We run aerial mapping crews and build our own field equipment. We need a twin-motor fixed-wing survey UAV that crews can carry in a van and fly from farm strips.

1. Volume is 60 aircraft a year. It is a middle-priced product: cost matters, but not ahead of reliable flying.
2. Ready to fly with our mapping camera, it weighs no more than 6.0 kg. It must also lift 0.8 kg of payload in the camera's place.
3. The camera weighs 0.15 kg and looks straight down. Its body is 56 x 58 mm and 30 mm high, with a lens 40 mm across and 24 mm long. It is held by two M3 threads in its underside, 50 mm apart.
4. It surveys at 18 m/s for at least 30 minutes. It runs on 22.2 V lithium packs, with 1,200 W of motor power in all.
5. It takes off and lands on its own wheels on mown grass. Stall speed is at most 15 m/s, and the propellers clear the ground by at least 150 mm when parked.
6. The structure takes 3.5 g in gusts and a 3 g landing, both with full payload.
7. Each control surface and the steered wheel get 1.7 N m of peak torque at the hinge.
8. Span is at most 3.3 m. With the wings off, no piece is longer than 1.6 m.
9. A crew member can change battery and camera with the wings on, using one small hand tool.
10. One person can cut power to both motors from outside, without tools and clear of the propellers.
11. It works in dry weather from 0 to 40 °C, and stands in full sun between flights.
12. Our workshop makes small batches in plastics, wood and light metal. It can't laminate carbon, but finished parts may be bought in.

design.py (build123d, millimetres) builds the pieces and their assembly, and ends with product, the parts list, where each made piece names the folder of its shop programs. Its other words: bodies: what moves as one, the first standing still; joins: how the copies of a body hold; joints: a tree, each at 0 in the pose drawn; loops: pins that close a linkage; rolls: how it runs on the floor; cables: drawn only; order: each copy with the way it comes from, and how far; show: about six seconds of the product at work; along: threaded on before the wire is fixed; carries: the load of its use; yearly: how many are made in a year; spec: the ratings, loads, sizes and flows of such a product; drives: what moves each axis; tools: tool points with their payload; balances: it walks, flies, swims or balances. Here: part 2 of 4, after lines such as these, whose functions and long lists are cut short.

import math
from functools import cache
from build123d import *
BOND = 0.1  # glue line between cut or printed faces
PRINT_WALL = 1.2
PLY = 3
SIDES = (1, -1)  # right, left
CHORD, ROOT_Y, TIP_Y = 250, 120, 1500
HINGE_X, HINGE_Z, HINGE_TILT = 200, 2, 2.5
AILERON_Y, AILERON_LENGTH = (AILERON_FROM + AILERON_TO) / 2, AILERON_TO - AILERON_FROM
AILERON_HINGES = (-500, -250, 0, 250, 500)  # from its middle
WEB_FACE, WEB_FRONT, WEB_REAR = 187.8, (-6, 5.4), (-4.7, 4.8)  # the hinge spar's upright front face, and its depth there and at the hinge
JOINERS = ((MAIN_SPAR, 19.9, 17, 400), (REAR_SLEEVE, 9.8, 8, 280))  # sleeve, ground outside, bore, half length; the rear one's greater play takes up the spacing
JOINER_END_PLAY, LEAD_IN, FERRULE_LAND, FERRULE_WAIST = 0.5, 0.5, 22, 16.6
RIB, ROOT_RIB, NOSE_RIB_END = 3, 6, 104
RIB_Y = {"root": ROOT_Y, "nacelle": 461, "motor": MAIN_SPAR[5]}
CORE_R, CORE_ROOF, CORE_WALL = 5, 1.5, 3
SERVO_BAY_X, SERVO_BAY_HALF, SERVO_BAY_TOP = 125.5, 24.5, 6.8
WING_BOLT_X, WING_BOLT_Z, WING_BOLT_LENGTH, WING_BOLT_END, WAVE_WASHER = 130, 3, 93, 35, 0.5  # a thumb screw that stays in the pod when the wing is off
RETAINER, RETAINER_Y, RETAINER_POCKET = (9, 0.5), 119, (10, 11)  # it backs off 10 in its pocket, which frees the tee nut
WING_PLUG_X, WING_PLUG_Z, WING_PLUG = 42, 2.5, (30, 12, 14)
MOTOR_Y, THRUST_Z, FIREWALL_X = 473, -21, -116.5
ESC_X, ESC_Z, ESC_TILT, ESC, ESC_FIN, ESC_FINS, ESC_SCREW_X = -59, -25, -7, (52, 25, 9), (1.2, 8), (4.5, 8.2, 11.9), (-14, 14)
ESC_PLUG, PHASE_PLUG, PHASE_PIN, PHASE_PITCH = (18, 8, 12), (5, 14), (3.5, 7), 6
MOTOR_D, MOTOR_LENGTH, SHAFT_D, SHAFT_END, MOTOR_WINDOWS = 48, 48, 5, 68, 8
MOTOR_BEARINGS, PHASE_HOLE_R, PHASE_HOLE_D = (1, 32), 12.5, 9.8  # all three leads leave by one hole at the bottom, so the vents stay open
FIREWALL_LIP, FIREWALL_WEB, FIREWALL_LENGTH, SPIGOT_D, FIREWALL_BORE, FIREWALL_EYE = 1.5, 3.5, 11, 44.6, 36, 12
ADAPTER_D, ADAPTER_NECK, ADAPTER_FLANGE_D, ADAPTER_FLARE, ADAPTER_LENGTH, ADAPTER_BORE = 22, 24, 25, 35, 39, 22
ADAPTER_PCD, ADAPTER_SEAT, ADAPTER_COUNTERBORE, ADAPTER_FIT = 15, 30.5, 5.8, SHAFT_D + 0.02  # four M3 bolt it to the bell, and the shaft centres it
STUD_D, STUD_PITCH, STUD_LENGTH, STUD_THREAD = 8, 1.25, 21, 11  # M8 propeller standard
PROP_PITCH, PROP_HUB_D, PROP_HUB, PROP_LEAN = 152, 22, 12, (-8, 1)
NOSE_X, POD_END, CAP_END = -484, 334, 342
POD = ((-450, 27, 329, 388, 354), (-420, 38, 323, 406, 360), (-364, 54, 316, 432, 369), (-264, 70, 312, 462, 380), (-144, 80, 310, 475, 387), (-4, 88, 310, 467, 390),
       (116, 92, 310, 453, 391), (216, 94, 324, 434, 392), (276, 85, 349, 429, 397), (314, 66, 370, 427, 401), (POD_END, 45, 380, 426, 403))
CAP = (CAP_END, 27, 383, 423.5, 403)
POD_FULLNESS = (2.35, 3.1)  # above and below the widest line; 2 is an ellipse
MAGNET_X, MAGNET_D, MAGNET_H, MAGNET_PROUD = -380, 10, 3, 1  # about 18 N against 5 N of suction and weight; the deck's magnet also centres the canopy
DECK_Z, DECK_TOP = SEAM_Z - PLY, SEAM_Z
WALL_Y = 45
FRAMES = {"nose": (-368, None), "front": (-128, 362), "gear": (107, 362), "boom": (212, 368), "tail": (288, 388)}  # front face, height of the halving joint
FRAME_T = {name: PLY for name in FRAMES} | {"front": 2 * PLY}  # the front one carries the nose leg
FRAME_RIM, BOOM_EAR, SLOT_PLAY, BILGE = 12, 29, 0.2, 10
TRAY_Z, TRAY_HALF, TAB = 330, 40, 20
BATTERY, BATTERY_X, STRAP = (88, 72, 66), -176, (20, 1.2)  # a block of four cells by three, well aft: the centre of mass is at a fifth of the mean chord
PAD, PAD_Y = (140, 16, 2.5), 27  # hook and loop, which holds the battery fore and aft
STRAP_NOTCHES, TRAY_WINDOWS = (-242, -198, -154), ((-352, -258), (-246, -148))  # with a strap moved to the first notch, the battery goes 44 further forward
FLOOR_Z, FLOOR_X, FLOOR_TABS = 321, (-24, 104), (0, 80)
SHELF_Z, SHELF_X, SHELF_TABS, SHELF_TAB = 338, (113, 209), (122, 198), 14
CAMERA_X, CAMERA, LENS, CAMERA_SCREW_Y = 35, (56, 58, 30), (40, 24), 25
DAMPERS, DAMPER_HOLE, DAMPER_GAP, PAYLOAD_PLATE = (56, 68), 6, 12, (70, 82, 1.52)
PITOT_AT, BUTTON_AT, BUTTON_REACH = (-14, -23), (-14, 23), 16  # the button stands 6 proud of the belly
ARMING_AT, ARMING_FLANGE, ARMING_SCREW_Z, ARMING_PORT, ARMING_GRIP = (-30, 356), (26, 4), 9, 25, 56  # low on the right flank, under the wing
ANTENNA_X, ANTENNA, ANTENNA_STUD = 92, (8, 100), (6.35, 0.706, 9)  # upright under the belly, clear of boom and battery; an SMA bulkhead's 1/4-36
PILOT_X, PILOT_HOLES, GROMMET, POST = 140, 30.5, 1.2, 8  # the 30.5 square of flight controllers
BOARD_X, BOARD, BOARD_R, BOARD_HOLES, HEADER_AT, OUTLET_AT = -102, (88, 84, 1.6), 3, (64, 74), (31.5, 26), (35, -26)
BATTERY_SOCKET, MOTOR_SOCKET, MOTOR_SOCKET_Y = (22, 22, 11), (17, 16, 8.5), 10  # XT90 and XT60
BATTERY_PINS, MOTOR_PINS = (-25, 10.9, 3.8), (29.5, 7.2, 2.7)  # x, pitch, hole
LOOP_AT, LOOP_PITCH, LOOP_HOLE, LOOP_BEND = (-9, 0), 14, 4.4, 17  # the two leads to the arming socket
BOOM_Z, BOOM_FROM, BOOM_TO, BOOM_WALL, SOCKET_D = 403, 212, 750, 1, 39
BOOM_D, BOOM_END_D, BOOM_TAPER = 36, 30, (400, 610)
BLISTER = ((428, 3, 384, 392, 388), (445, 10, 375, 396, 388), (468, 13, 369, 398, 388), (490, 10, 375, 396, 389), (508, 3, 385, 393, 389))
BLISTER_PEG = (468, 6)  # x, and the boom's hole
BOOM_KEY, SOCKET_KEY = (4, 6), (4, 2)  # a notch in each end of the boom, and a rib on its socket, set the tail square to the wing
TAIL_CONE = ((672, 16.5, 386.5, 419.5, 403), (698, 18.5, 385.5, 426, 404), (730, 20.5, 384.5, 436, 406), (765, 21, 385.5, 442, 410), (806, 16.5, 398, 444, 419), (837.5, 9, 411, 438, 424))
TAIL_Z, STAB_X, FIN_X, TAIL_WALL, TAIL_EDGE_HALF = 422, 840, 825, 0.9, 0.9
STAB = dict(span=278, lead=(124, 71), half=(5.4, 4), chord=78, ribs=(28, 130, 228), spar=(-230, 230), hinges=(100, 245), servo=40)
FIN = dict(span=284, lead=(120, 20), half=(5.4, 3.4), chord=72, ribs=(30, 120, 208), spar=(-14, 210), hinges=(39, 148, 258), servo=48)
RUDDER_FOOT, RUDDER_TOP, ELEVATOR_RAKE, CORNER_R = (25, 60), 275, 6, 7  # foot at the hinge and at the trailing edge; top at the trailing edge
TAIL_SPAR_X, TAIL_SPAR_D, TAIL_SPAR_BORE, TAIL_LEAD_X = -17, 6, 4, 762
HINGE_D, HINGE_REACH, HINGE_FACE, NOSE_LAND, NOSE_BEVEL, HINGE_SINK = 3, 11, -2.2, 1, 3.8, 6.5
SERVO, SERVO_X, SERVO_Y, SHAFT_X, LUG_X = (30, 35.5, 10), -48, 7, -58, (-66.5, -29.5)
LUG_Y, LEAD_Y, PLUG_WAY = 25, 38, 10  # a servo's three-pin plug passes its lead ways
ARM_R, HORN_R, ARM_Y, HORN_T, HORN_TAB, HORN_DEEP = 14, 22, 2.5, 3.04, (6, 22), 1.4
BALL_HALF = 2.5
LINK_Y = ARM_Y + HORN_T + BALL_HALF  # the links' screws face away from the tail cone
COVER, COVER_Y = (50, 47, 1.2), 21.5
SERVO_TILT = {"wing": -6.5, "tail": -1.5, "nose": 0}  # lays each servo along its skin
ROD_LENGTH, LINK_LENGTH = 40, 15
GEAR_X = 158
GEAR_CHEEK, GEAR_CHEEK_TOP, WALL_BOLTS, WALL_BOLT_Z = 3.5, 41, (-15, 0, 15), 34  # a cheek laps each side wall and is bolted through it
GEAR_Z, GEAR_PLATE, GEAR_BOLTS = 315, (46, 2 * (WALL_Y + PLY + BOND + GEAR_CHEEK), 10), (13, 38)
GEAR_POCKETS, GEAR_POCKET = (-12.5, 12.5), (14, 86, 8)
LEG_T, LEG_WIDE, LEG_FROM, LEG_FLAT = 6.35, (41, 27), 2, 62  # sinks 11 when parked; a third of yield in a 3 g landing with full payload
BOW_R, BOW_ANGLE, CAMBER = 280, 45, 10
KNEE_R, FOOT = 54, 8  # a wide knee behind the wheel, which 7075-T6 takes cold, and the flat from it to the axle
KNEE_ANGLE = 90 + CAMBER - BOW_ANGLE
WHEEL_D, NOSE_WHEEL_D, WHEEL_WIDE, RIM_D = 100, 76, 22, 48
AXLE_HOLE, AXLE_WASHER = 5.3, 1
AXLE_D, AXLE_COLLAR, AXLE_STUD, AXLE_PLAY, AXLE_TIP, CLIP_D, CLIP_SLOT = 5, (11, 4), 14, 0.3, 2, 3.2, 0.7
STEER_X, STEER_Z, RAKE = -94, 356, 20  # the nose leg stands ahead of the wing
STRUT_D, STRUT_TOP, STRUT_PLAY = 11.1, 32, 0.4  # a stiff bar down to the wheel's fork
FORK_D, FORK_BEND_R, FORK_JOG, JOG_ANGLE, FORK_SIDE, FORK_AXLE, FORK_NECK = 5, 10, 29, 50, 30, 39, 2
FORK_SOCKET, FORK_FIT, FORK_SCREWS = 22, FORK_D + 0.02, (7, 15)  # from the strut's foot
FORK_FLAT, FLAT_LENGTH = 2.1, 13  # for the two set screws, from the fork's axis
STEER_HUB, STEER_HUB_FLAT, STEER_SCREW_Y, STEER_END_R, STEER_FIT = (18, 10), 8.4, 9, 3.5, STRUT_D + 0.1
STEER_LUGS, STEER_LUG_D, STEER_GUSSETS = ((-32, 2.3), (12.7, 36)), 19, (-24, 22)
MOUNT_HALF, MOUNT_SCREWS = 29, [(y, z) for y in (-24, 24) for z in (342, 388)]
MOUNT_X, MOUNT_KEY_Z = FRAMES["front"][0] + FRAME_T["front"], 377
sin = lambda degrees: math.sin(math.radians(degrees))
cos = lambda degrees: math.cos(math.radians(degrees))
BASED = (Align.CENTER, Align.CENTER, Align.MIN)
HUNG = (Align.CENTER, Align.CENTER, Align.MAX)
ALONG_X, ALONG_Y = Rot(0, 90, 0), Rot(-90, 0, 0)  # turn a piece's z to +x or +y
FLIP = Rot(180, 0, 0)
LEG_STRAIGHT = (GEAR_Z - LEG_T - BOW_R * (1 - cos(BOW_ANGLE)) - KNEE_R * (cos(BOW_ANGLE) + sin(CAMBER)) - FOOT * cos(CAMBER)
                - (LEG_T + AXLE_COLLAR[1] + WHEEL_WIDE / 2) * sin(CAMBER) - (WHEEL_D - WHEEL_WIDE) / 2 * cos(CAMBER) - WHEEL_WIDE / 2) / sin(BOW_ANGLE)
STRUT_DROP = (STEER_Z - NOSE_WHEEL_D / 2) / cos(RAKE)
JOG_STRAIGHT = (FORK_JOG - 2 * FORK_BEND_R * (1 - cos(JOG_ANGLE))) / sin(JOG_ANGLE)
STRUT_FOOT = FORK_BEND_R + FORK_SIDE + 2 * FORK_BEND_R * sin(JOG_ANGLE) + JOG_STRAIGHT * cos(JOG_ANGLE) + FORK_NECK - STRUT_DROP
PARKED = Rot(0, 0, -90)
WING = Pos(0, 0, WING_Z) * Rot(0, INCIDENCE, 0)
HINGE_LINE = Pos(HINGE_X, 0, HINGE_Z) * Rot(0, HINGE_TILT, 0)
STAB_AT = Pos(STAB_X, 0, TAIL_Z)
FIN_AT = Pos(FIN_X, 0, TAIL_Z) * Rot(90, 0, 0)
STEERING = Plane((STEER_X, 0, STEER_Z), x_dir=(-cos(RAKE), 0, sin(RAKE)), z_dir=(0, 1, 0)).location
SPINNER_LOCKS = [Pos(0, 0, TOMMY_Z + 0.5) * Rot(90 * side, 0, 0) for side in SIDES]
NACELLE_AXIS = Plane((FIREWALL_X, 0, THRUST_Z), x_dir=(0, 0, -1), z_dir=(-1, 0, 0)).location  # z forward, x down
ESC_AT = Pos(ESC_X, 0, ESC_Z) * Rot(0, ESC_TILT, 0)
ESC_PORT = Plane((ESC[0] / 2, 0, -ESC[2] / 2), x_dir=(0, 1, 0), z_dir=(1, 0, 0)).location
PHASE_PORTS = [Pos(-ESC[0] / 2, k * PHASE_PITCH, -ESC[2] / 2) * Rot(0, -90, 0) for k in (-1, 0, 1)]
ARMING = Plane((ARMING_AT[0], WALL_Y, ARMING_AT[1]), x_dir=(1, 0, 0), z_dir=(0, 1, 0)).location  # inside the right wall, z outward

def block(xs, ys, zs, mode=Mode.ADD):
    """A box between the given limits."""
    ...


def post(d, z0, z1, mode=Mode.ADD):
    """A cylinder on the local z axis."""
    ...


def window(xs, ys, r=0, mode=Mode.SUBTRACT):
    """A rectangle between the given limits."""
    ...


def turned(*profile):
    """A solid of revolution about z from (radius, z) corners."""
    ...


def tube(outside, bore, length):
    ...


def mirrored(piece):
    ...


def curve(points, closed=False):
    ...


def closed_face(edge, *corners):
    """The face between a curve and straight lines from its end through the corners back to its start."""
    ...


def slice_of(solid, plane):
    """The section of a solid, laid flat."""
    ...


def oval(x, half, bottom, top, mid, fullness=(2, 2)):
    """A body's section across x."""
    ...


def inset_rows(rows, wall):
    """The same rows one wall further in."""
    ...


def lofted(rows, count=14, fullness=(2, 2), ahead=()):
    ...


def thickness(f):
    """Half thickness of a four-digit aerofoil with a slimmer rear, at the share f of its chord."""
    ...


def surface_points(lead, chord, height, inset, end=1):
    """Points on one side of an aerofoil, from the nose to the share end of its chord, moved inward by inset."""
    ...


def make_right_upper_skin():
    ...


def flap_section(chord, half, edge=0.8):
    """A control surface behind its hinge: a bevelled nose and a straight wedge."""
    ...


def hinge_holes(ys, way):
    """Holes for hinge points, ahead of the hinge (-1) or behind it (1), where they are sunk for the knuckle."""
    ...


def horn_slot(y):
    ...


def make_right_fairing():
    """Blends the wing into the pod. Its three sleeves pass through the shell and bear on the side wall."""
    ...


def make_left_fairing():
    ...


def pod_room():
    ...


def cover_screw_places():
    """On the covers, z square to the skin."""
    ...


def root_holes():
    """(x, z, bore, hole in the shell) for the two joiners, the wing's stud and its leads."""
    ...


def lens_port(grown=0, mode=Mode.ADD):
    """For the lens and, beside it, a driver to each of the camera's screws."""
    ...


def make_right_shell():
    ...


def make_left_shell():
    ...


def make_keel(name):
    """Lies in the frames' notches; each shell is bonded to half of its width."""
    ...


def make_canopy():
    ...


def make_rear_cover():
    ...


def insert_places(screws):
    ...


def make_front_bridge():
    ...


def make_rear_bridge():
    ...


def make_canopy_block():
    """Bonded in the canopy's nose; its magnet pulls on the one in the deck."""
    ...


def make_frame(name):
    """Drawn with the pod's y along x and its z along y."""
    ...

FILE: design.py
def make_side_wall():
    """Carries the joiners, the gear plate and the boom's frames. Drawn with the pod's z along y."""
    first, last = FRAMES["front"][0], FRAMES["tail"][0]
    with BuildPart() as part:
        with BuildSketch():
            add(slice_of(pod_room(), Plane.XZ.offset(WALL_Y + PLY)))
            window((first - 8, last + PLY + 8), (300, DECK_Z - BOND), mode=Mode.INTERSECT)
            for name, (x, joint) in FRAMES.items():
                if joint:
                    window((x - BOND, x + FRAME_T[name] + BOND), (300, joint))
            window((GEAR_X - GEAR_PLATE[0] / 2 - BOND, GEAR_X + GEAR_PLATE[0] / 2 + BOND), (300, GEAR_Z + GEAR_PLATE[2] + BOND))
            with Locations([(GEAR_X + x, GEAR_Z + WALL_BOLT_Z) for x in WALL_BOLTS]):
                Circle(2.1, mode=Mode.SUBTRACT)
            for x, z, d, _ in root_holes()[:3]:
                with Locations((x, z)):
                    Circle(d / 2, mode=Mode.SUBTRACT)
            for z, tabs, wide in ((FLOOR_Z, FLOOR_TABS, TAB), (SHELF_Z, SHELF_TABS, SHELF_TAB)):
                with Locations([(x, z + PLY / 2) for x in tabs]):
                    Rectangle(wide + SLOT_PLAY, PLY + SLOT_PLAY, mode=Mode.SUBTRACT)
            with Locations(ARMING_AT):  # used in the right wall only
                Rectangle(BATTERY_SOCKET[1] + SLOT_PLAY, BATTERY_SOCKET[2] + SLOT_PLAY, mode=Mode.SUBTRACT)
                with GridLocations(0, 2 * ARMING_SCREW_Z, 1, 2):
                    Circle(1.6, mode=Mode.SUBTRACT)
            for xs, zs in (((-108, -66), (334, 392)), ((-8, 24), (337, 392)), ((36, 94), (337, 364)), ((226, 272), (366, 394))):
                window(xs, zs, 10)
        extrude(amount=PLY)
    return part.part


def make_battery_tray():
    front, rear = FRAMES["nose"][0], FRAMES["front"][0]
    with BuildPart() as part:
        with BuildSketch():
            window((front + PLY + BOND, rear - BOND), (-TRAY_HALF, TRAY_HALF), 3, Mode.ADD)
            window((front, rear + FRAME_T["front"]), (-TAB / 2, TAB / 2), mode=Mode.ADD)
            with Locations([(x, side * TRAY_HALF) for x in STRAP_NOTCHES for side in SIDES]):
                Rectangle(STRAP[0] + 2, 2 * TRAY_HALF - BATTERY[1], mode=Mode.SUBTRACT)
            for xs in TRAY_WINDOWS:
                window(xs, (-18, 18), 10)
        extrude(amount=PLY)
    return part.part


def tabbed_plate(xs, tabs, wide):
    window(xs, (BOND - WALL_Y, WALL_Y - BOND), mode=Mode.ADD)
    with Locations([(x, 0) for x in tabs]):
        Rectangle(wide, 2 * (WALL_Y + PLY))


def make_payload_floor():
    with BuildPart() as part:
        with BuildSketch():
            tabbed_plate(FLOOR_X, FLOOR_TABS, TAB)
            lens_port(mode=Mode.SUBTRACT)
            with Locations((CAMERA_X, 0)), GridLocations(*DAMPERS, 2, 2):
                Circle(DAMPER_HOLE / 2, mode=Mode.SUBTRACT)
            with Locations((ANTENNA_X, 0)):
                Circle(ANTENNA_STUD[0] / 2 + BOND, mode=Mode.SUBTRACT)
            with Locations(PITOT_AT):
                Circle(2.6, mode=Mode.SUBTRACT)
            with Locations(BUTTON_AT):
                Circle(3.6, mode=Mode.SUBTRACT)
        extrude(amount=PLY)
    return part.part


def make_avionics_shelf():
    with BuildPart() as part:
        with BuildSketch():
            tabbed_plate(SHELF_X, SHELF_TABS, SHELF_TAB)
            with Locations((PILOT_X, 0)), GridLocations(PILOT_HOLES, PILOT_HOLES, 2, 2):
                Circle(1.7, mode=Mode.SUBTRACT)
            window((PILOT_X + 28, SHELF_X[1] - 10), (-30, 30), 8)
        extrude(amount=PLY)
    return part.part


def make_deck():
    with BuildPart() as part:
        with BuildSketch():
            add(slice_of(pod_room(), Plane.XY.offset(DECK_TOP)))
            window((BOOM_FROM - 2 - BOND, CAP_END), (-BOOM_EAR - BOND, BOOM_EAR + BOND))
            window((POD_END - 20, CAP_END), (-100, 100))
            with BuildSketch(mode=Mode.SUBTRACT) as battery_hatch:
                Polygon((-360, -34), (-270, -52), (-140, -62), (-140, 62), (-270, 52), (-360, 34), align=None)
                fillet(battery_hatch.vertices(), 8)
            window((-56, 168), (-WALL_Y + 1, WALL_Y - 1), 8)
            for side in SIDES:
                window((-32, 56), (side * (WALL_Y + 7), side * 74), 8)
            window((MOUNT_X + 1, 0), (-MOUNT_HALF - 1.5, MOUNT_HALF + 1.5), 1)  # the nose mount goes in by this
            with Locations((BOARD_X, 0)), GridLocations(*BOARD_HOLES, 2, 2):
                Circle(1.7, mode=Mode.SUBTRACT)
            with Locations((MAGNET_X, 0)):
                Circle(MAGNET_D / 2 + BOND, mode=Mode.SUBTRACT)
        extrude(amount=PLY)
    return part.part


def make_payload_plate():
    with BuildPart() as part:
        with BuildSketch():
            RectangleRounded(*PAYLOAD_PLATE[:2], 7)
            Circle(LENS[0] / 2 + 0.5, mode=Mode.SUBTRACT)
            with GridLocations(*DAMPERS, 2, 2):
                Circle(DAMPER_HOLE / 2, mode=Mode.SUBTRACT)
            with GridLocations(0, 2 * CAMERA_SCREW_Y, 1, 2):
                Circle(1.7, mode=Mode.SUBTRACT)
        extrude(amount=PAYLOAD_PLATE[2])
    return part.part


def make_power_board():
    with BuildPart() as part:
        with BuildSketch():
            RectangleRounded(*BOARD[:2], BOARD_R)
            with GridLocations(*BOARD_HOLES, 2, 2):
                Circle(1.6, mode=Mode.SUBTRACT)
            for (x, pitch, d), ys in ((BATTERY_PINS, (0,)), (MOTOR_PINS, (-MOTOR_SOCKET_Y, MOTOR_SOCKET_Y))):
                with Locations([(x, y) for y in ys]), GridLocations(0, pitch, 1, 2):
                    Circle(d / 2, mode=Mode.SUBTRACT)
            with Locations(LOOP_AT), GridLocations(0, LOOP_PITCH, 1, 2):
                Circle(LOOP_HOLE / 2, mode=Mode.SUBTRACT)
        extrude(amount=BOARD[2])
    return part.part


# ---------------------------------------------------------------- boom and tail

ON_BOOM = Pos(0, 0, BOOM_Z) * ALONG_X


def boom_key(end, way, d, play=0, mode=Mode.ADD):
    """On top of the boom, where it is d across: from one end (z) inward."""
    wide, long = BOOM_KEY
    block((-d / 2 - 0.5, 3 - d / 2), (play - wide / 2, wide / 2 - play), (end, end + way * (long - 3 * play)), mode)


def make_boom_socket():
    """Takes the boom between two frames; its cap closes the pod."""
    with BuildPart() as part:
        loft([oval(*POD[-1], POD_FULLNESS), oval(*CAP, POD_FULLNESS)])
        with Locations(ON_BOOM):
            post(SOCKET_D, BOOM_FROM - 2, POD_END + 1)
            block((-SOCKET_KEY[0] / 2, SOCKET_KEY[0] / 2), (0, SOCKET_D / 2 + SOCKET_KEY[1]), (BOOM_FROM - 2, POD_END + 1))
            post(BOOM_D + 2 * BOND, BOOM_FROM, CAP_END, Mode.SUBTRACT)
            boom_key(BOOM_FROM, 1, BOOM_D, BOND)
            post(BOOM_D - 6, 0, CAP_END, Mode.SUBTRACT)
            with Locations((0, 0, CAP_END)):
                Cone(BOOM_D / 2 - 1, BOOM_D / 2 + 0.6, 1.6, align=HUNG, mode=Mode.SUBTRACT)
    return part.part


def boom_body(grown=0):
    """Along z from the wing's leading edge: parallel at both ends, tapered between."""
    return turned((0, BOOM_FROM), *((d / 2 + grown, z) for d, z in zip((BOOM_D, BOOM_D, BOOM_END_D, BOOM_END_D), (BOOM_FROM, *BOOM_TAPER, BOOM_TO))), (0, BOOM_TO))


def make_boom():
    with BuildPart() as part:
        add(boom_body())
        add(boom_body(-BOOM_WALL), mode=Mode.SUBTRACT)
        with Locations(Pos(0, 0, BLISTER_PEG[0]) * ALONG_X):
            post(BLISTER_PEG[1], 0, BOOM_D, Mode.SUBTRACT)
        boom_key(BOOM_FROM, 1, BOOM_D, mode=Mode.SUBTRACT)
        boom_key(BOOM_TO, -1, BOOM_END_D, mode=Mode.SUBTRACT)
    return part.part


def make_blister():
    """A hollow saddle under the boom, located by a peg."""
    x, hole = BLISTER_PEG
    with BuildPart() as part:
        add(lofted(BLISTER))
        with Locations(ON_BOOM):
            add(boom_body(BOND), mode=Mode.SUBTRACT)
        with BuildSketch(Plane.XY.offset(BOOM_Z)):
            with Locations((x, 0)):
                SlotOverall(36, 12)
        extrude(amount=BLISTER[2][2] + 7 - BOOM_Z, mode=Mode.SUBTRACT)
        with Locations((x, 0)):
            post(hole - 2 * BOND, BLISTER[2][2] + 2, BOOM_Z - BOOM_END_D / 2)
    return part.part


def tail_spar_place(at, surface):
    return at * Pos(TAIL_SPAR_X, surface["spar"][0], 0) * ALONG_Y


@cache
def tail_cone_body(grown=0):
    return lofted(inset_rows(TAIL_CONE, -grown))


def make_tail_cone():
    spars = [tail_spar_place(STAB_AT, STAB), tail_spar_place(FIN_AT, FIN)]
    with BuildPart() as room:
        add(tail_cone_body(-PRINT_WALL))
        block((0, BOOM_TO + 2), (-50, 50), (300, 500), Mode.SUBTRACT)
        block((TAIL_CONE[-1][0] - 2, 900), (-50, 50), (300, 500), Mode.SUBTRACT)
        with Locations(spars):
            post(TAIL_SPAR_D + 3, -30, 500, Mode.SUBTRACT)
    with BuildPart() as part:
        add(tail_cone_body())
        add(room.part, mode=Mode.SUBTRACT)
        with Locations(ON_BOOM):
            post(BOOM_END_D + 2 * BOND, 0, BOOM_TO, Mode.SUBTRACT)
            boom_key(BOOM_TO, -1, BOOM_END_D, BOND)
            post(BOOM_END_D - 6, 0, BOOM_TO + 4, Mode.SUBTRACT)
        with Locations(spars):
            post(TAIL_SPAR_D + 2 * BOND, 0, 500, Mode.SUBTRACT)
        with Locations(Pos(TAIL_LEAD_X, 0, TAIL_Z), Pos(TAIL_LEAD_X, 0, TAIL_Z) * ALONG_Y):
            post(PLUG_WAY, 0, 40, Mode.SUBTRACT)
    return part.part


def tail_section(surface, end, y, inset=0):
    """The fixed part's section at the root (0) or the tip (1)."""
    lead, half = surface["lead"][end], surface["half"][end]
    chord = lead + surface["chord"]
    depth = half / thickness(lead / chord)
    upper = surface_points(-lead, chord, lambda f: depth * thickness(f) + 0.8 * math.sqrt(f) * (1 - f * chord / lead), inset, (lead + HINGE_FACE) / chord)
    return closed_face(curve([(x, y, z) for x, z in upper[::-1]] + [(x, y, -z) for x, z in upper[1:]]))


@cache
def servo_pocket():
    """Room for a servo, its lugs, arm, lead and screws, open toward the cover."""
    length, height, thick = SERVO
    with BuildPart() as part:
        block((SERVO_X - length / 2 - 0.3, SERVO_X + length / 2 + 0.3), (0.5, SERVO_Y + height + 0.3), (-thick / 2, thick / 2 + 0.2))
        block((SHAFT_X - 10, SHAFT_X + 10), (0.5, SERVO_Y), (-thick / 2, thick / 2))
        block((LUG_X[0] - 3.8, LUG_X[1] + 3.8), (LUG_Y - 4.3, LUG_Y + 4.3), (-thick / 2, 2 - thick / 2))
        with Locations((SERVO_X, COVER_Y, -thick / 2)):
            Box(COVER[0] + 0.6, COVER[1] + 0.6, 8, align=HUNG)
        with Locations([(x, LUG_Y, 0) for x in LUG_X]):
            post(1.7, -4, 4.5)
        for reach, floor in ((COVER[0] / 2, -thick / 2), (30, 1 - thick / 2)):
            block((SERVO_X - reach, SERVO_X), (LEAD_Y - PLUG_WAY / 2, LEAD_Y + PLUG_WAY / 2), (floor, 2))
    return part.part


def servo_block(zs, mode=Mode.ADD):
    block((SERVO_X - COVER[0] / 2 - 1, SERVO_X + COVER[0] / 2 + 1), (COVER_Y - COVER[1] / 2 - 1, COVER_Y + COVER[1] / 2 + 1), zs, mode)


def fixed_surface(surface, at, servo):
    """A hollow stabiliser half or fin with its ribs, fitted to the tail cone."""
    span, bay = surface["span"], Pos(0, surface["servo"], 0) * Rot(0, SERVO_TILT["tail"], 0)
    with BuildPart() as room:
        loft([tail_section(surface, 0, -1, TAIL_WALL), tail_section(surface, 1, span - 1.5, TAIL_WALL)], ruled=True)
        for y in surface["ribs"]:
            with BuildSketch(Plane.XZ.offset(-y)):
                window((-140, 0), (-20, 20), mode=Mode.ADD)
                lead = surface["lead"][0] + (surface["lead"][1] - surface["lead"][0]) * y / span
                with Locations((-lead / 2 - 7, 0)):
                    SlotOverall(lead - 34, 5, mode=Mode.SUBTRACT)
            extrude(amount=1, both=True, mode=Mode.SUBTRACT)
        for y in surface["hinges"]:
            block((-HINGE_REACH - 2, 0), (y - 3, y + 3), (-20, 20), Mode.SUBTRACT)
        if servo:
            with Locations(bay):
                servo_block((-20, 20), Mode.SUBTRACT)
    with BuildPart() as part:
        loft([tail_section(surface, 0, 0), tail_section(surface, 1, span)], ruled=True)
        add(room.part, mode=Mode.SUBTRACT)
        if servo:
            with Locations(bay):
                servo_block((-SERVO[2] / 2, 0))
                add(servo_pocket(), mode=Mode.SUBTRACT)
        with Locations(Pos(TAIL_SPAR_X, 0, 0) * ALONG_Y):
            post(TAIL_SPAR_D + 2 * BOND, 0, surface["spar"][1] + 1, Mode.SUBTRACT)
        hinge_holes(surface["hinges"], -1)
        add(tail_cone_body(BOND).moved(at.inverse()), mode=Mode.SUBTRACT)
        block((-20, 0), (0, 10), (-20, 20), Mode.SUBTRACT)
    return part.part


def make_right_stabiliser():
    return fixed_surface(STAB, STAB_AT, True)


def make_left_stabiliser():
    return mirrored(fixed_surface(STAB, STAB_AT, False))


def make_fin():
    return fixed_surface(FIN, FIN_AT, True)


def moving_surface(surface, stations, plan, hinges):
    """A hollow elevator or rudder, with blocks for hinges and horn and holes that let the powder out."""
    chord = surface["chord"]
    face = lambda y, points: Face(Wire.make_polygon([(x, y, z) for x, z in points]))
    inner = lambda half: [(NOSE_BEVEL - 1.2, -0.8), (NOSE_BEVEL + 0.6, TAIL_WALL - half), (0.7 * chord, -0.7), (0.7 * chord, 0.7), (NOSE_BEVEL + 0.6, half - TAIL_WALL), (NOSE_BEVEL - 1.2, 0.8)]
    with BuildSketch() as outline:
        Polygon(*plan, align=None)
        fillet(outline.vertices().group_by(Axis.X)[-1], CORNER_R)
    with BuildPart() as room:
        loft([face(y, inner(half - 0.2)) for y, half in stations], ruled=True)
        extrude(offset(outline.sketch, -1.5, mode=Mode.PRIVATE), 10, both=True, mode=Mode.INTERSECT)
        for y in hinges:
            block((0, HINGE_REACH + 4), (y - 4, y + 4), (-10, 10), Mode.SUBTRACT)
        block((0, HORN_TAB[1] + 4), (surface["servo"] - 1, surface["servo"] + 9), (-10, 10), Mode.SUBTRACT)
    with BuildPart() as part:
        loft([face(y, flap_section(chord, half - 0.2, TAIL_EDGE_HALF)) for y, half in stations], ruled=True)
        extrude(outline.sketch, 10, both=True, mode=Mode.INTERSECT)
        add(room.part, mode=Mode.SUBTRACT)
        hinge_holes(hinges, 1)
        horn_slot(surface["servo"])
        with Locations([(12, y, 0) for y in (hinges[0] + 26, hinges[-1] - 26)]):
            post(5, -10, 0, Mode.SUBTRACT)
    return part.part


ELEVATOR_HINGES = sorted(side * y for y in STAB["hinges"] for side in SIDES)


def make_elevator():
    span, chord, (root, tip) = STAB["span"], STAB["chord"], STAB["half"]
    return moving_surface(STAB, [(-span - 1, tip), (0, root), (span + 1, tip)], [(0, -span), (chord, ELEVATOR_RAKE - span), (chord, span - ELEVATOR_RAKE), (0, span)], ELEVATOR_HINGES)


def make_rudder():
    span, chord, (root, tip) = FIN["span"], FIN["chord"], FIN["half"]
    return moving_surface(FIN, [(0, root), (span + 1, tip)], [(0, RUDDER_FOOT[0]), (chord, RUDDER_FOOT[1]), (chord, RUDDER_TOP), (0, span)], FIN["hinges"])


# ---------------------------------------------------------------- servos and linkages

def make_servo_frame():
    """Bonded in the cores' pocket, with two feet on the hinge spar. Drawn in the wing's frame, from the aileron's middle."""
    servo = HINGE_LINE * Pos(0, -COVER_Y, 0) * Rot(0, SERVO_TILT["wing"], 0)
    with BuildPart() as part:
        with BuildSketch(Plane.XY.offset(SERVO_BAY_TOP)):
            window((SERVO_BAY_X, CHORD), (-SERVO_BAY_HALF, SERVO_BAY_HALF), CORE_R, Mode.ADD)
            window((WEB_FACE - BOND, CHORD + 1), (-30, 30))
            window((WEB_FACE - 10, CHORD), (4 - SERVO_BAY_HALF, SERVO_BAY_HALF - 4), 2)
            with Locations((HINGE_X + SERVO_X, 0)):
                RectangleRounded(SERVO[0] - 6, SERVO[1], 4, mode=Mode.SUBTRACT)
        extrude(amount=-20)
        with Locations(servo):
            block((-100, 0), (-10, 60), (-30, -3.5), Mode.SUBTRACT)
            add(servo_pocket(), mode=Mode.SUBTRACT)
    return part.part


def make_servo_cover():
    with BuildPart() as part:
        with BuildSketch():
            with Locations((SERVO_X, COVER_Y)):
                RectangleRounded(*COVER[:2], 3)
            with Locations((SHAFT_X, ARM_Y + 1.5)):
                RectangleRounded(21, 5, 1, mode=Mode.SUBTRACT)
            with Locations([(x, LUG_Y) for x in LUG_X]):
                Circle(1.25, mode=Mode.SUBTRACT)
        extrude(amount=COVER[2])
    return part.part


def make_horn():
    """Drawn with the surface's z along y."""
    front, rear = HORN_TAB
    with BuildPart() as part:
        with BuildSketch():
            Polygon((front, HORN_DEEP), (front, -6), (-3.3, 2.2 - HORN_R), (3.2, -2.4 - HORN_R), (rear, -4), (rear, HORN_DEEP), align=None)
            with Locations((0, -HORN_R)):
                Circle(4)
                Circle(1, mode=Mode.SUBTRACT)  # M2
        extrude(amount=HORN_T)
    return part.part


def make_servo():
    length, height, thick = SERVO
    with BuildPart() as part:
        block((SERVO_X - length / 2, SERVO_X + length / 2), (SERVO_Y, SERVO_Y + height), (-thick / 2, thick / 2))
        fillet(part.edges().filter_by(Axis.Y), 1)
        block((LUG_X[0] - 3.5, LUG_X[1] + 3.5), (LUG_Y - 4, LUG_Y + 4), (-thick / 2, 2 - thick / 2))
        with Locations([(x, LUG_Y, 0) for x in LUG_X]):
            Hole(1.2)
        with Locations(Pos(SHAFT_X, SERVO_Y, 0) * ALONG_Y):
            post(5.05, 0, 6, Mode.SUBTRACT)
            post(7, 6, 8.1, Mode.SUBTRACT)
    return part.part


def make_servo_arm():
    """The servo's output with its aluminium arm."""
    with BuildPart() as part:
        with BuildSketch(Plane.XZ.offset(-ARM_Y)):
            with Locations((SHAFT_X, 0)):
                Circle(4)
            with Locations((SHAFT_X, -ARM_R / 2)):
                SlotCenterToCenter(ARM_R, 5, rotation=90)
            with Locations((SHAFT_X, -ARM_R)):
                Circle(1, mode=Mode.SUBTRACT)
        extrude(amount=-HORN_T)
        with Locations(Pos(SHAFT_X, 0, 0) * ALONG_Y):
            post(4, ARM_Y - 1.4, ARM_Y)
            post(5, ARM_Y, SERVO_Y + 7)
            post(6.8, SERVO_Y + 6.05, SERVO_Y + 8.05)
    return part.part


def make_link_ball():
    with BuildPart() as part:
        Sphere(2.4)
        post(3.4, -BALL_HALF, BALL_HALF)
        post(2.05, -BALL_HALF, BALL_HALF, Mode.SUBTRACT)
    return part.part


def make_link_socket():
    with BuildPart() as part:
        post(7, -1.4, 1.4)
        with Locations(ALONG_X):
            post(4, 3, LINK_LENGTH)
            post(2, 5, LINK_LENGTH, Mode.SUBTRACT)
        Sphere(2.45, mode=Mode.SUBTRACT)
    return part.part


def make_hinge_fork():
    with BuildPart() as part:
        with Locations(ALONG_X):
            post(HINGE_D, -HINGE_REACH, -1.5)
        block((-2.1, 0), (-1.5, 1.5), (-1, 1))
        with Locations(ALONG_Y):
            post(3, -1.5, 1.5)
        block((-1.7, 2), (-0.65, 0.65), (-2, 2), Mode.SUBTRACT)
        with Locations(ALONG_Y):
            post(1, -1, 1)
    return part.part


def make_hinge_tongue():
    with BuildPart() as part:
        with Locations(ALONG_X):
            post(HINGE_D, 1.8, HINGE_REACH)
        block((0, 2), (-0.6, 0.6), (-1, 1))
        with Locations(ALONG_Y):
            post(3, -0.6, 0.6)
            post(1.06, -1, 1, Mode.SUBTRACT)
    return part.part


# ---------------------------------------------------------------- landing gear

def leg_stations():
    """Places on the leg's underside, x along the leg and y through it: the start of the straight, its end, and the axle."""
    bend = lambda radius, angle: Pos(0, -radius) * Rot(0, 0, -angle) * Pos(0, radius)
    start = Pos(LEG_FLAT, 0) * bend(BOW_R, BOW_ANGLE)
    end = start * Pos(LEG_STRAIGHT, 0)
    return start, end, end * bend(KNEE_R, KNEE_ANGLE) * Pos(FOOT, 0)

def make_main_leg():
    """Drawn with the span along x and up along y; the same piece left and right."""
    start, end, axle = leg_stations()
    root, foot = LEG_WIDE
    with BuildPart() as part:
        with BuildSketch():
            with BuildLine():
                for t in (0, LEG_T):
                    at = lambda place, x=0: (place * Pos(x, t)).position
                    Line((LEG_FROM, t), (LEG_FLAT, t))
                    RadiusArc((LEG_FLAT, t), at(start), BOW_R + t)
                    Line(at(start), at(end))
                    RadiusArc(at(end), at(axle, -FOOT), KNEE_R + t)
                    Line(at(axle, -FOOT), at(axle, foot / 2))
                Line((LEG_FROM, 0), (LEG_FROM, LEG_T))
                Line((axle * Pos(foot / 2, 0)).position, (axle * Pos(foot / 2, LEG_T)).position)
            make_face()
        extrude(amount=root / 2, both=True)
        for side in SIDES:
            with BuildSketch(Plane(start * ALONG_Y)):
                Polygon((0, side * root / 2), (LEG_STRAIGHT, side * foot / 2), (LEG_STRAIGHT + 80, side * foot / 2), (LEG_STRAIGHT + 80, side * root), (0, side * root), align=None)
            extrude(amount=60, both=True, mode=Mode.SUBTRACT)
        with BuildSketch(Plane(axle * ALONG_Y)):
            window((0, foot), (-foot, foot), mode=Mode.ADD)
            Circle(foot / 2, mode=Mode.SUBTRACT)
            Circle(AXLE_HOLE / 2)
        extrude(amount=2 * LEG_T, both=True, mode=Mode.SUBTRACT)
        with Locations([Pos(x, 0, 0) * ALONG_Y for x in GEAR_BOLTS]):
            post(5.5, 0, LEG_T, Mode.SUBTRACT)
    return part.part


def make_gear_plate():
    """A cradle: its floor bears up against the side walls, and its cheeks hold it to them when one wheel lands first."""
    length, width, thick = GEAR_PLATE
    with BuildPart() as part:
        Box(length, width, GEAR_CHEEK_TOP, align=BASED)
        block((-length, length), (GEAR_CHEEK - width / 2, width / 2 - GEAR_CHEEK), (thick, GEAR_CHEEK_TOP), Mode.SUBTRACT)
        with BuildSketch(Plane.XY.offset(thick)):
            with Locations([(x, 0) for x in GEAR_POCKETS]):
                SlotOverall(GEAR_POCKET[1], GEAR_POCKET[0], rotation=90)
        extrude(amount=-GEAR_POCKET[2], mode=Mode.SUBTRACT)
        with Locations([(0, side * y) for y in GEAR_BOLTS for side in SIDES]):
            Hole(2.5)  # M5
        with Locations([Pos(x, 0, WALL_BOLT_Z) * ALONG_Y for x in WALL_BOLTS]):
            Hole(2.1)
    return part.part


AXLE_GROOVE = AXLE_COLLAR[1] + WHEEL_WIDE + AXLE_PLAY + AXLE_WASHER
AXLE_END = AXLE_GROOVE + CLIP_SLOT + AXLE_TIP


def make_axle():
    """z = 0 bears on the leg; the M5 stud passes through it. The groove is that of a DIN 6799 clip."""
    r, collar, high = AXLE_D / 2, AXLE_COLLAR[0] / 2, AXLE_COLLAR[1]
    with BuildPart() as part:
        add(turned((0, -AXLE_STUD), (r - 0.6, -AXLE_STUD), (r, 0.6 - AXLE_STUD), (r, 0), (collar, 0), (collar, high), (r, high), (r, AXLE_GROOVE), (CLIP_D / 2, AXLE_GROOVE),
                   (CLIP_D / 2, AXLE_GROOVE + CLIP_SLOT), (r, AXLE_GROOVE + CLIP_SLOT), (r, AXLE_END - 0.5), (r - 0.5, AXLE_END), (0, AXLE_END)))
        with Locations(Pos(0, 0, high / 2) * ALONG_X):
            Hole(1)  # for a tommy bar
    return part.part


def make_hub():
    half, rim = WHEEL_WIDE / 2, RIM_D / 2
    with BuildPart() as part:
        add(turned((2.55, -half), (5.5, -half), (6.5, -3), (rim - 3, -3), (rim - 2, -8), (rim, -8), (rim, 8), (rim - 2, 8), (rim - 3, 3), (6.5, 3), (5.5, half), (2.55, half)))
        with PolarLocations(14, 6):
            Hole(4)
    return part.part


def make_tyre(diameter):
    with BuildPart() as part:
        with BuildSketch(Plane.XZ):
            with Locations((diameter / 2 - WHEEL_WIDE, 0)):
                SlotOverall(2 * WHEEL_WIDE, WHEEL_WIDE)
            window((-diameter, RIM_D / 2), (-WHEEL_WIDE, WHEEL_WIDE))
        revolve(axis=Axis.Z)
    return part.part


def make_nose_strut():
    """Along the steering axis (z). Its top bears in the mount's blind lug, and its foot takes the fork."""
    r = STRUT_D / 2
    with BuildPart() as part:
        add(turned((0, STRUT_FOOT), (r - LEAD_IN, STRUT_FOOT), (r, STRUT_FOOT + LEAD_IN), (r, STRUT_TOP - LEAD_IN), (r - LEAD_IN, STRUT_TOP), (0, STRUT_TOP)))
        post(FORK_FIT, STRUT_FOOT, STRUT_FOOT + FORK_SOCKET, Mode.SUBTRACT)
        post(FORK_D - 0.2, STRUT_FOOT, STRUT_FOOT + FORK_SOCKET + 0.6, Mode.SUBTRACT)
        with Locations([Pos(0, 0, STRUT_FOOT + z) * ALONG_X for z in FORK_SCREWS]):
            post(3, 0, r, Mode.SUBTRACT)  # M3
        with Locations(Pos(0, 0, STEER_SCREW_Y) * ALONG_X):
            Hole(1.5)  # M3
    return part.part


def fork_flat():
    """Its limits along the steering axis."""
    middle = STRUT_FOOT + sum(FORK_SCREWS) / 2
    return middle - FLAT_LENGTH / 2, middle + FLAT_LENGTH / 2


def make_nose_fork():
    """Comes out of the strut down the steering axis (y), steps aside round the wheel and turns in as its axle."""
    top = STRUT_FOOT + FORK_SOCKET
    with BuildPart() as part:
        with BuildLine(Plane.ZY) as path:
            last = Line((0, top), (0, STRUT_FOOT - FORK_NECK))
            for angle, straight in ((JOG_ANGLE, JOG_STRAIGHT), (-JOG_ANGLE, FORK_SIDE), (-90, FORK_AXLE)):
                arc = JernArc(last @ 1, last % 1, FORK_BEND_R, angle)
                last = Line(arc @ 1, arc @ 1 + (arc % 1) * straight)
        with BuildSketch(Plane.XZ.offset(-top)):
            Circle(FORK_D / 2)
        sweep(path=path.line)
        block((FORK_FLAT, FORK_D), fork_flat(), (-FORK_D, FORK_D), Mode.SUBTRACT)
    return part.part


def make_steering_arm():
    """A cross screw, seated on the hub's flat, goes through it into the strut."""
    hub, end = STEER_HUB[0] / 2, STEER_END_R
    with BuildPart() as part:
        with BuildSketch():
            Circle(hub)
            window((STEER_HUB_FLAT, hub + 1), (-hub, hub))
        extrude(amount=STEER_HUB[1])
        with BuildSketch():
            slope = math.degrees(math.asin((hub - end) / HORN_R))
            root, tip = (hub * cos(slope), hub * sin(slope)), (end * cos(slope), HORN_R + end * sin(slope))
            with BuildLine():
                Polyline((-tip[0], tip[1]), (-root[0], root[1]), root, tip)
                ThreePointArc(tip, (0, HORN_R + end), (-tip[0], tip[1]))
            make_face()
            window((STEER_HUB_FLAT, hub + 1), (-hub, hub))
        extrude(amount=HORN_T)
        Hole(STEER_FIT / 2)
        with Locations((0, HORN_R)):
            Hole(1)  # M2
        with Locations(Pos(0, 0, STEER_SCREW_Y - ARM_Y) * ALONG_X):
            post(3.1, 0, hub, Mode.SUBTRACT)
    return part.part


def make_nose_mount():
    """Bearing block for the nose strut and bed of its servo. Gussets lead from its two lugs to the screws in the front frame."""
    (low, gap_from), (gap_to, high) = STEER_LUGS
    with BuildPart() as part:
        with Locations(STEERING):
            servo_block((-3.5, 7))
            block((SERVO_X, 60), (0, high), (6.5, 9))
            block((-20, 60), (low, 0), (6.5, 9))
            for ys in STEER_LUGS:
                block((0, 60), ys, (-1.5, 1.5))
                with Locations(ALONG_Y):
                    post(STEER_LUG_D, *ys)
            block((-STEER_HUB[0] / 2 - 2, STEER_HUB[0] / 2 + 5), (gap_from, gap_to), (-20, 20), Mode.SUBTRACT)
            add(servo_pocket(), mode=Mode.SUBTRACT)
        for y in STEER_GUSSETS:
            reach = (STEER_X + y * sin(RAKE) - MOUNT_X) / cos(RAKE)
            with BuildSketch(Plane(STEERING * Pos(0, y, 0) * ALONG_Y)):
                Polygon((0, -8), (reach, 2 - MOUNT_HALF), (reach, MOUNT_HALF - 2), (0, 8), align=None)
            extrude(amount=1.5, both=True)
        block((MOUNT_X + 1, 0), (-30, 30), (320, 396), Mode.INTERSECT)
        with BuildSketch(Plane.YZ.offset(MOUNT_X)):
            window((-MOUNT_HALF, MOUNT_HALF), (TRAY_Z + 5, 396), 5, Mode.ADD)
            for side in SIDES:
                window((side * 12, side * (MOUNT_HALF + 6)), (351, 379), 5)
        extrude(amount=3)
        with Locations([Pos(MOUNT_X, y, z) * ALONG_X for y, z in MOUNT_SCREWS]):
            post(10, 0, 9)
            post(5, 0, 7.5, Mode.SUBTRACT)  # M4 heat-set insert
        with Locations(STEERING * ALONG_Y):
            post(STRUT_D + STRUT_PLAY, -60, STRUT_TOP + BOND, Mode.SUBTRACT)
            post(4, 0, 60, Mode.SUBTRACT)
        with Locations(STEERING * Pos(0, STEER_SCREW_Y, 0) * ALONG_X):
            post(7, 10, 60, Mode.SUBTRACT)
    return part.part


def make_collar():
    with BuildPart() as part:
        add(tube(11, FORK_D + 0.05, 5))
        with Locations(Pos(0, 0, 2.5) * ALONG_X):
            post(3, 0, 6, Mode.SUBTRACT)
    return part.part


# ---------------------------------------------------------------- bought units and fasteners

def make_case(size, sockets=()):
    """A module's case on z = 0, with sockets (x, y, length, width) in its top."""
    with BuildPart() as part:
        Box(*size, align=BASED)
        fillet(part.edges().filter_by(Axis.Z), min(size) / 4)
        for x, y, *mouth in sockets:
            with Locations((x, y, size[2])):
                Box(*mouth, 4, align=HUNG, mode=Mode.SUBTRACT)
    return part.part


def make_speed_controller():
    """Hangs under z = 0 with its fins down: three bullet sockets in front, one socket for supply and throttle behind."""
    with BuildPart() as part:
        Box(*ESC, align=HUNG)
        with Locations([(0, side * y, -ESC[2]) for y in ESC_FINS for side in SIDES]):
            Box(ESC[0], *ESC_FIN, align=HUNG)
        with Locations([(x, 0) for x in ESC_SCREW_X]):
            Hole(1.6)
        with Locations(PHASE_PORTS):
            post(PHASE_PIN[0] - 0.04, -PHASE_PIN[1] - 0.5, 0, Mode.SUBTRACT)
        extrude(ESC_PORT * plug_key(ESC_PLUG, -0.04), -7, mode=Mode.SUBTRACT)
    return part.part


def make_phase_plug():
    with BuildPart() as part:
        post(PHASE_PLUG[0], 0, PHASE_PLUG[1])
        post(PHASE_PIN[0], -PHASE_PIN[1], 0)
    return part.part


def make_flight_controller():
    with BuildPart() as part:
        with BuildSketch():
            RectangleRounded(PILOT_HOLES + 9, PILOT_HOLES + 9, 4)
        extrude(amount=BOARD[2])
        with GridLocations(PILOT_HOLES, PILOT_HOLES, 2, 2):
            post(6, -GROMMET, BOARD[2] + GROMMET)
            Hole(1.6)
        add(make_case((PILOT_HOLES + 8, 22, 12), [(-14, 0, 5, 18), (0, 0, 5, 10), (14, 0, 5, 18)]))
    return part.part


def make_socket(size):
    """A keyed socket that opens toward +z."""
    with BuildPart() as part:
        Box(*size, align=HUNG)
        extrude(plug_key(size, -0.04), -7, mode=Mode.SUBTRACT)
    return part.part


def plug_key(size, play=0):
    with BuildSketch() as sketch:
        Rectangle(size[0] - 2.4 + play, size[1] - 2.4 + play)
        chamfer(sketch.vertices().group_by(Axis.X)[-1], 1.5)
    return sketch.sketch


def make_plug(size):
    with BuildPart() as part:
        Box(*size, align=BASED)
        extrude(plug_key(size), -6.5)
    return part.part


def make_arming_socket():
    """A panel socket: its flange lies under z = 0, and its mouth passes the wall."""
    _, wide, high = BATTERY_SOCKET
    with BuildPart() as part:
        add(make_socket((wide, high, 18)).moved(Pos(0, 0, PLY + 5)))
        Box(wide, *ARMING_FLANGE, align=HUNG)
        with GridLocations(0, 2 * ARMING_SCREW_Z, 1, 2):
            post(3, -ARMING_FLANGE[1], 0, Mode.SUBTRACT)
    return part.part


def make_arming_key():
    """A plug with its poles bridged, and a grip that stands out of the shell."""
    _, wide, high = BATTERY_SOCKET
    with BuildPart() as part:
        add(make_case((wide, high, ARMING_GRIP)))
        extrude(plug_key((wide, high)), -6.5)
        with Locations(Pos(0, 0, ARMING_GRIP - 9) * ALONG_Y):
            Hole(5)
    return part.part


def make_antenna():
    """Hangs under z = 0; its stud passes the floor."""
    (d, length), (stud, _, reach) = ANTENNA, ANTENNA_STUD
    return turned((0, -length), (d / 2 - 2, -length), (d / 2 - 1, 1 - length), (d / 2, -12), (d / 2 + 1, -10), (d / 2 + 1, 0), (stud / 2, 0), (stud / 2, reach), (0, reach))


def make_camera():
    with BuildPart() as part:
        add(make_case(CAMERA, [(20, 0, 4, 10)]))
        post(LENS[0], -LENS[1], 0)
        post(LENS[0] - 8, -LENS[1], 2 - LENS[1], Mode.SUBTRACT)
        with GridLocations(0, 2 * CAMERA_SCREW_Y, 1, 2):
            post(3, 0, 6, Mode.SUBTRACT)
    return part.part


def make_damper():
    """Buttons into the floor below z = 0 and into the payload plate."""
    neck, top = DAMPER_HOLE / 2, DAMPER_GAP + PAYLOAD_PLATE[2]
    return turned((1.5, -PLY - 1.5), (neck + 0.2, -PLY - 1.5), (neck + 1, -PLY), (neck, -PLY), (neck, 0), (5, 0), (6.5, 4), (6.5, DAMPER_GAP - 4), (5, DAMPER_GAP),
                  (neck, DAMPER_GAP), (neck, top), (neck + 1, top), (neck + 0.2, top + 1.5), (1.5, top + 1.5))


def make_pitot():
    with BuildPart() as part:
        with BuildLine(Plane.XZ) as path:
            FilletPolyline((0, 10), (0, -34), (-55, -34), radius=8)
        with BuildSketch(Plane.XY.offset(10)):
            Circle(2.5)
            Circle(1, mode=Mode.SUBTRACT)
        sweep(path=path.line)
        add(tube(9, 4, 2).moved(Pos(0, 0, -2)))
    return part.part


def make_button():
    return turned((0, -16), (4.75, -16), (4.75, -PLY), (3.5, -PLY), (3.5, 3), (3, 3), (3, BUTTON_REACH - 1), (2, BUTTON_REACH), (0, BUTTON_REACH))


def make_hex_nut(d, flats, height):
    with BuildPart() as part:
        with BuildSketch():
            RegularPolygon(flats / 2, 6, major_radius=False)
            Circle(d / 2, mode=Mode.SUBTRACT)
        extrude(amount=height)
    return part.part


def make_strap():
    with BuildPart() as part:
        with BuildSketch(Plane.YZ):
            window((-BATTERY[1] / 2 - STRAP[1], BATTERY[1] / 2 + STRAP[1]), (-STRAP[1], PLY + PAD[2] + BATTERY[2] + STRAP[1]), STRAP[1], Mode.ADD)
            window((-BATTERY[1] / 2, BATTERY[1] / 2), (0, PLY + PAD[2] + BATTERY[2]))
        extrude(amount=STRAP[0] / 2, both=True)
    return part.part


def make_screw(d, length, head_d, head_h, domed=False, key=0):
    with BuildPart() as part:
        add(turned((0, -length), (0.38 * d, -length), (d / 2, 0.12 * d - length), (d / 2, 0), (head_d / 2, 0), (head_d / 2, head_h * (0.3 if domed else 0.9)), (head_d * (0.27 if domed else 0.46), head_h), (0, head_h)))
        if key:
            with BuildSketch(Plane.XY.offset(head_h)):
                RegularPolygon(key / 2, 6, major_radius=False)
            extrude(amount=-0.6 * head_h, mode=Mode.SUBTRACT)
    return part.part


def make_set_screw(d, length):
    with BuildPart() as part:
        add(turned((0, -length), (0.38 * d, -length), (d / 2, 0.12 * d - length), (d / 2, 0), (0, 0)))
        with BuildSketch():
            RegularPolygon(d / 4, 6, major_radius=False)
        extrude(amount=-d / 2, mode=Mode.SUBTRACT)
    return part.part


def make_rod(d, length):
    return turned((0, 0), (d / 2, 0), (d / 2, -length), (0, -length))


def make_thumb_nut():
    return turned((2, 0), (4, 0), (4, 5.2), (8, 5.2), (8, 9.2), (2, 9.2))


def make_tee_nut():
    return turned((2, -ROOT_RIB + 0.5), (2.75, -ROOT_RIB + 0.5), (2.75, 0), (7, 0), (7, 1), (2, 1))


def make_lock_nut(d, flats, hexagon, height):
    with BuildPart() as part:
        add(make_hex_nut(d, flats, hexagon))
        post(0.9 * flats, hexagon, height)
        Hole(d / 2)
    return part.part


def make_lead_bush():
    """Split along one side, so that it goes round the leads behind their plugs."""
    r = PHASE_HOLE_D / 2
    with BuildPart() as part:
        add(turned((4, -1), (r + 0.4, -1), (r + 0.4, 0), (r + 0.05, 0), (r + 0.05, FIREWALL_WEB - 0.5), (r - 0.3, FIREWALL_WEB), (4, FIREWALL_WEB)))
        block((0, r + 1), (-0.1, 0.1), (-1, FIREWALL_WEB), Mode.SUBTRACT)
    return part.part


def make_clip():
    with BuildPart() as part:
        add(tube(7, CLIP_D, 0.6))
        block((0, 4), (-1.4, 1.4), (0, 1), Mode.SUBTRACT)
    return part.part


# ---------------------------------------------------------------- where the copies stand

def across(y, side, length=0):
    """Where a piece that spans y to y + length on the right begins on that side."""
    return y if side > 0 else -y - length


def tube_places(spar):
    x, z, _, _, start, end = spar
    return [WING * Pos(x, side * start, z) * Rot(-90 * side, 0, 0) for side in SIDES]


def rib_places(name):
    thick = ROOT_RIB if name == "root" else RIB
    return [WING * Pos(0, across(RIB_Y[name], side, thick) + thick, 0) * Rot(90, 0, 0) for side in SIDES]


def outward(x, y, z):
    """On both wings, z toward the tip."""
    return [WING * Pos(x, side * y, z) * Rot(-90 * side, 0, 0) for side in SIDES]


NACELLES = [WING * Pos(0, side * MOTOR_Y, 0) for side in SIDES]
MOTORS = [nacelle * NACELLE_AXIS for nacelle in NACELLES]
ROTORS = [motor * Rot(0, 0, lean) for motor, lean in zip(MOTORS, PROP_LEAN)]
ADAPTERS = [rotor * Pos(0, 0, MOTOR_LENGTH) for rotor in ROTORS]
ADAPTER_SCREWS = [adapter * Pos(0, 0, ADAPTER_SEAT) * place for adapter in ADAPTERS for place in PolarLocations(ADAPTER_PCD / 2, 4)]
ESCS = [nacelle * ESC_AT for nacelle in NACELLES]
SPINNER_SCREWS = [adapter * Pos(0, 0, ADAPTER_LENGTH + PROP_HUB) * lock * Pos(0, 0, STUD_D / 2 + 6) for adapter in ADAPTERS for lock in SPINNER_LOCKS]
AILERONS = [WING * HINGE_LINE * Pos(0, side * AILERON_Y, 0) for side in SIDES]
AXLES = [Pos(GEAR_X, 0, GEAR_Z - LEG_T) * Rot(0, 0, 90 * side) * Rot(90, 0, 0) * leg_stations()[2] * Pos(0, LEG_T, 0) * ALONG_Y for side in SIDES]
WALL_BOLT_PLACES = [Pos(GEAR_X + x, 0, GEAR_Z + WALL_BOLT_Z) * Rot(-90 * side, 0, 0) for side in SIDES for x in WALL_BOLTS]  # on the centre plane, z outward
NOSE_AXLE = STEERING * Pos(0, -STRUT_DROP, 0)
WHEELS = [*(axle * Pos(0, 0, AXLE_COLLAR[1] + (WHEEL_WIDE + AXLE_PLAY) / 2) for axle in AXLES), NOSE_AXLE]
COLLARS = [NOSE_AXLE * Pos(0, 0, z) for z in (WHEEL_WIDE / 2 + AXLE_PLAY / 2, -5 - WHEEL_WIDE / 2 - AXLE_PLAY / 2)]
BOARD_Z, PILOT_Z = DECK_TOP + POST, SHELF_Z + PLY + POST + GROMMET
BOARD_POSTS = [Pos(BOARD_X, 0, DECK_TOP) * place for place in GridLocations(*BOARD_HOLES, 2, 2)]
PILOT_POSTS = [Pos(PILOT_X, 0, SHELF_Z + PLY) * place for place in GridLocations(PILOT_HOLES, PILOT_HOLES, 2, 2)]
# Minus lies on the chamfered side of every supply plug, as the XT60 and XT90 have it
BATTERY_PORT = Plane((BOARD_X - BOARD[0] / 2 - 6, 0, BOARD_Z + BOARD[2] + BATTERY_SOCKET[2] / 2), x_dir=(0, -1, 0), z_dir=(-1, 0, 0)).location
MOTOR_PORTS = [Plane((BOARD_X + BOARD[0] / 2 + 4, side * MOTOR_SOCKET_Y, BOARD_Z + BOARD[2] + MOTOR_SOCKET[2] / 2), x_dir=(0, -1, 0), z_dir=(1, 0, 0)).location for side in SIDES]
WING_PORTS = [place * Rot(0, 0, turn) for place, turn in zip(outward(WING_PLUG_X, ROOT_Y, WING_PLUG_Z), (0, 180))]
ARMING_MOUTH = ARMING * Pos(0, 0, PLY + 5)
PLATE_Z, BATTERY_Z = FLOOR_Z + PLY + DAMPER_GAP, TRAY_Z + PLY + PAD[2]

# The five linkages: name, the hinge's frame at the pushrod, the servo's tilt, range at the hinge
LINKAGES = [("right aileron", AILERONS[0] * Pos(0, -COVER_Y, 0), "wing", 20), ("left aileron", AILERONS[1] * Pos(0, -COVER_Y, 0), "wing", 20),
            ("elevator", STAB_AT * Pos(0, STAB["servo"], 0), "tail", 20), ("rudder", FIN_AT * Pos(0, FIN["servo"], 0), "tail", 25), ("nose steering", STEERING, "nose", 25)]
HORNS = [at for _, at, _, _ in LINKAGES]
SERVOS = [at * Rot(0, SERVO_TILT[kind], 0) for _, at, kind, _ in LINKAGES]
PINS = [(servo * Pos(SHAFT_X, LINK_Y, -ARM_R), horn * Pos(0, LINK_Y, -HORN_R)) for servo, horn in zip(SERVOS, HORNS)]
way = lambda place, *local: (place * Pos(*local)).position - place.position
BALLS = [Plane(a.position, x_dir=b.position - a.position, z_dir=way(a, 0, 1, 0)).location for pins in PINS for a, b in (pins, pins[::-1])]
RODS = [Plane(a.position + (b.position - a.position) / 2, z_dir=b.position - a.position).location * Pos(0, 0, ROD_LENGTH / 2) for a, b in PINS]
HINGES = [[aileron * Pos(0, y, 0) for y in AILERON_HINGES] for aileron in AILERONS] + [[STAB_AT * Pos(0, y, 0) for y in ELEVATOR_HINGES], [FIN_AT * Pos(0, y, 0) for y in FIN["hinges"]]]


def each(places, piece):
    return [PARKED * place * piece for place in places]


def spar_tube(spar):
    return tube(spar[2], spar[3], spar[5] - spar[4])


def joiner(sleeve, outside, bore, half):
    end = [(bore / 2, half), (outside / 2 - LEAD_IN, half), (outside / 2, half - 3 * LEAD_IN)]
    return WING * Pos(sleeve[0], 0, sleeve[1]) * ALONG_Y * turned(*end, *((r, -z) for r, z in end[::-1]))


def tail_spar(at, surface):
    return tail_spar_place(at, surface) * tube(TAIL_SPAR_D, TAIL_SPAR_BORE, surface["spar"][1] - surface["spar"][0])


def frame(name):
    return Plane.YZ.offset(FRAMES[name][0]).location * make_frame(name)


if __name__ == "__main__":
    short_screw, button_screw = make_screw(3, 6, 5.7, 1.65, True, 2), make_screw(3, 8, 5.7, 1.65, True, 2)
    upright = lambda size: (size[1], size[2], size[0])
    assembly = Compound(children=[
        PARKED * make_right_shell(),  # Right shell-1
        PARKED * make_left_shell(),  # Left shell-1
        PARKED * make_keel("nose"),  # Nose keel-1
        PARKED * make_keel("belly"),  # Belly keel-1
        PARKED * make_keel("tail"),  # Tail keel-1
        PARKED * make_canopy(),  # Canopy-1
        PARKED * make_rear_cover(),  # Rear cover-1
        PARKED * make_front_bridge(),  # Front bridge-1
        PARKED * make_rear_bridge(),  # Rear bridge-1
        PARKED * make_canopy_block(),  # Canopy block-1
        *each([Pos(MAGNET_X, 0, z + MAGNET_PROUD) for z in (DECK_Z, DECK_TOP + BOND)], turned((0, 0), (MAGNET_D / 2, 0), (MAGNET_D / 2, MAGNET_H), (0, MAGNET_H))),  # Magnet
        *each(cover_screw_places(), short_screw),  # Cover screw
        *each(insert_places(cover_screw_places()), turned((1.5, 0), (2, 0), (2, -4), (1.5, -4))),  # Insert
        PARKED * frame("nose"),  # Nose frame-1
        PARKED * frame("front"),  # Front frame-1
        PARKED * frame("gear"),  # Gear frame-1
        PARKED * frame("boom"),  # Boom frame-1
        PARKED * frame("tail"),  # Tail frame-1
        *each([Pos(0, across(WALL_Y, side, PLY) + PLY, 0) * Rot(90, 0, 0) for side in SIDES], make_side_wall()),  # Side wall
        PARKED * Pos(0, 0, TRAY_Z) * make_battery_tray(),  # Battery tray-1
        PARKED * Pos(0, 0, FLOOR_Z) * make_payload_floor(),  # Payload floor-1
        PARKED * Pos(0, 0, SHELF_Z) * make_avionics_shelf(),  # Avionics shelf-1
        PARKED * Pos(0, 0, DECK_Z) * make_deck(),  # Deck-1
        PARKED * WING * make_right_fairing(),  # Right fairing-1
        PARKED * WING * make_left_fairing(),  # Left fairing-1
        PARKED * joiner(*JOINERS[0]),  # Main joiner-1
        PARKED * joiner(*JOINERS[1]),  # Rear joiner-1
        *each(outward(WING_BOLT_X, WALL_Y - WAVE_WASHER, WING_BOLT_Z), tube(9, 4.3, WAVE_WASHER)),  # Wing washer
        *each([place * FLIP for place in outward(WING_BOLT_X, WALL_Y - WAVE_WASHER, WING_BOLT_Z)], make_thumb_nut()),  # Wing nut
        *each(outward(WING_BOLT_X, WING_BOLT_END + WING_BOLT_LENGTH, WING_BOLT_Z), make_rod(4, WING_BOLT_LENGTH)),  # Wing stud
        *each(outward(WING_BOLT_X, RETAINER_Y, WING_BOLT_Z), tube(RETAINER[0], 3.96, RETAINER[1])),  # Stud retainer

        PARKED * WING * make_right_upper_skin(),  # Right upper skin-1
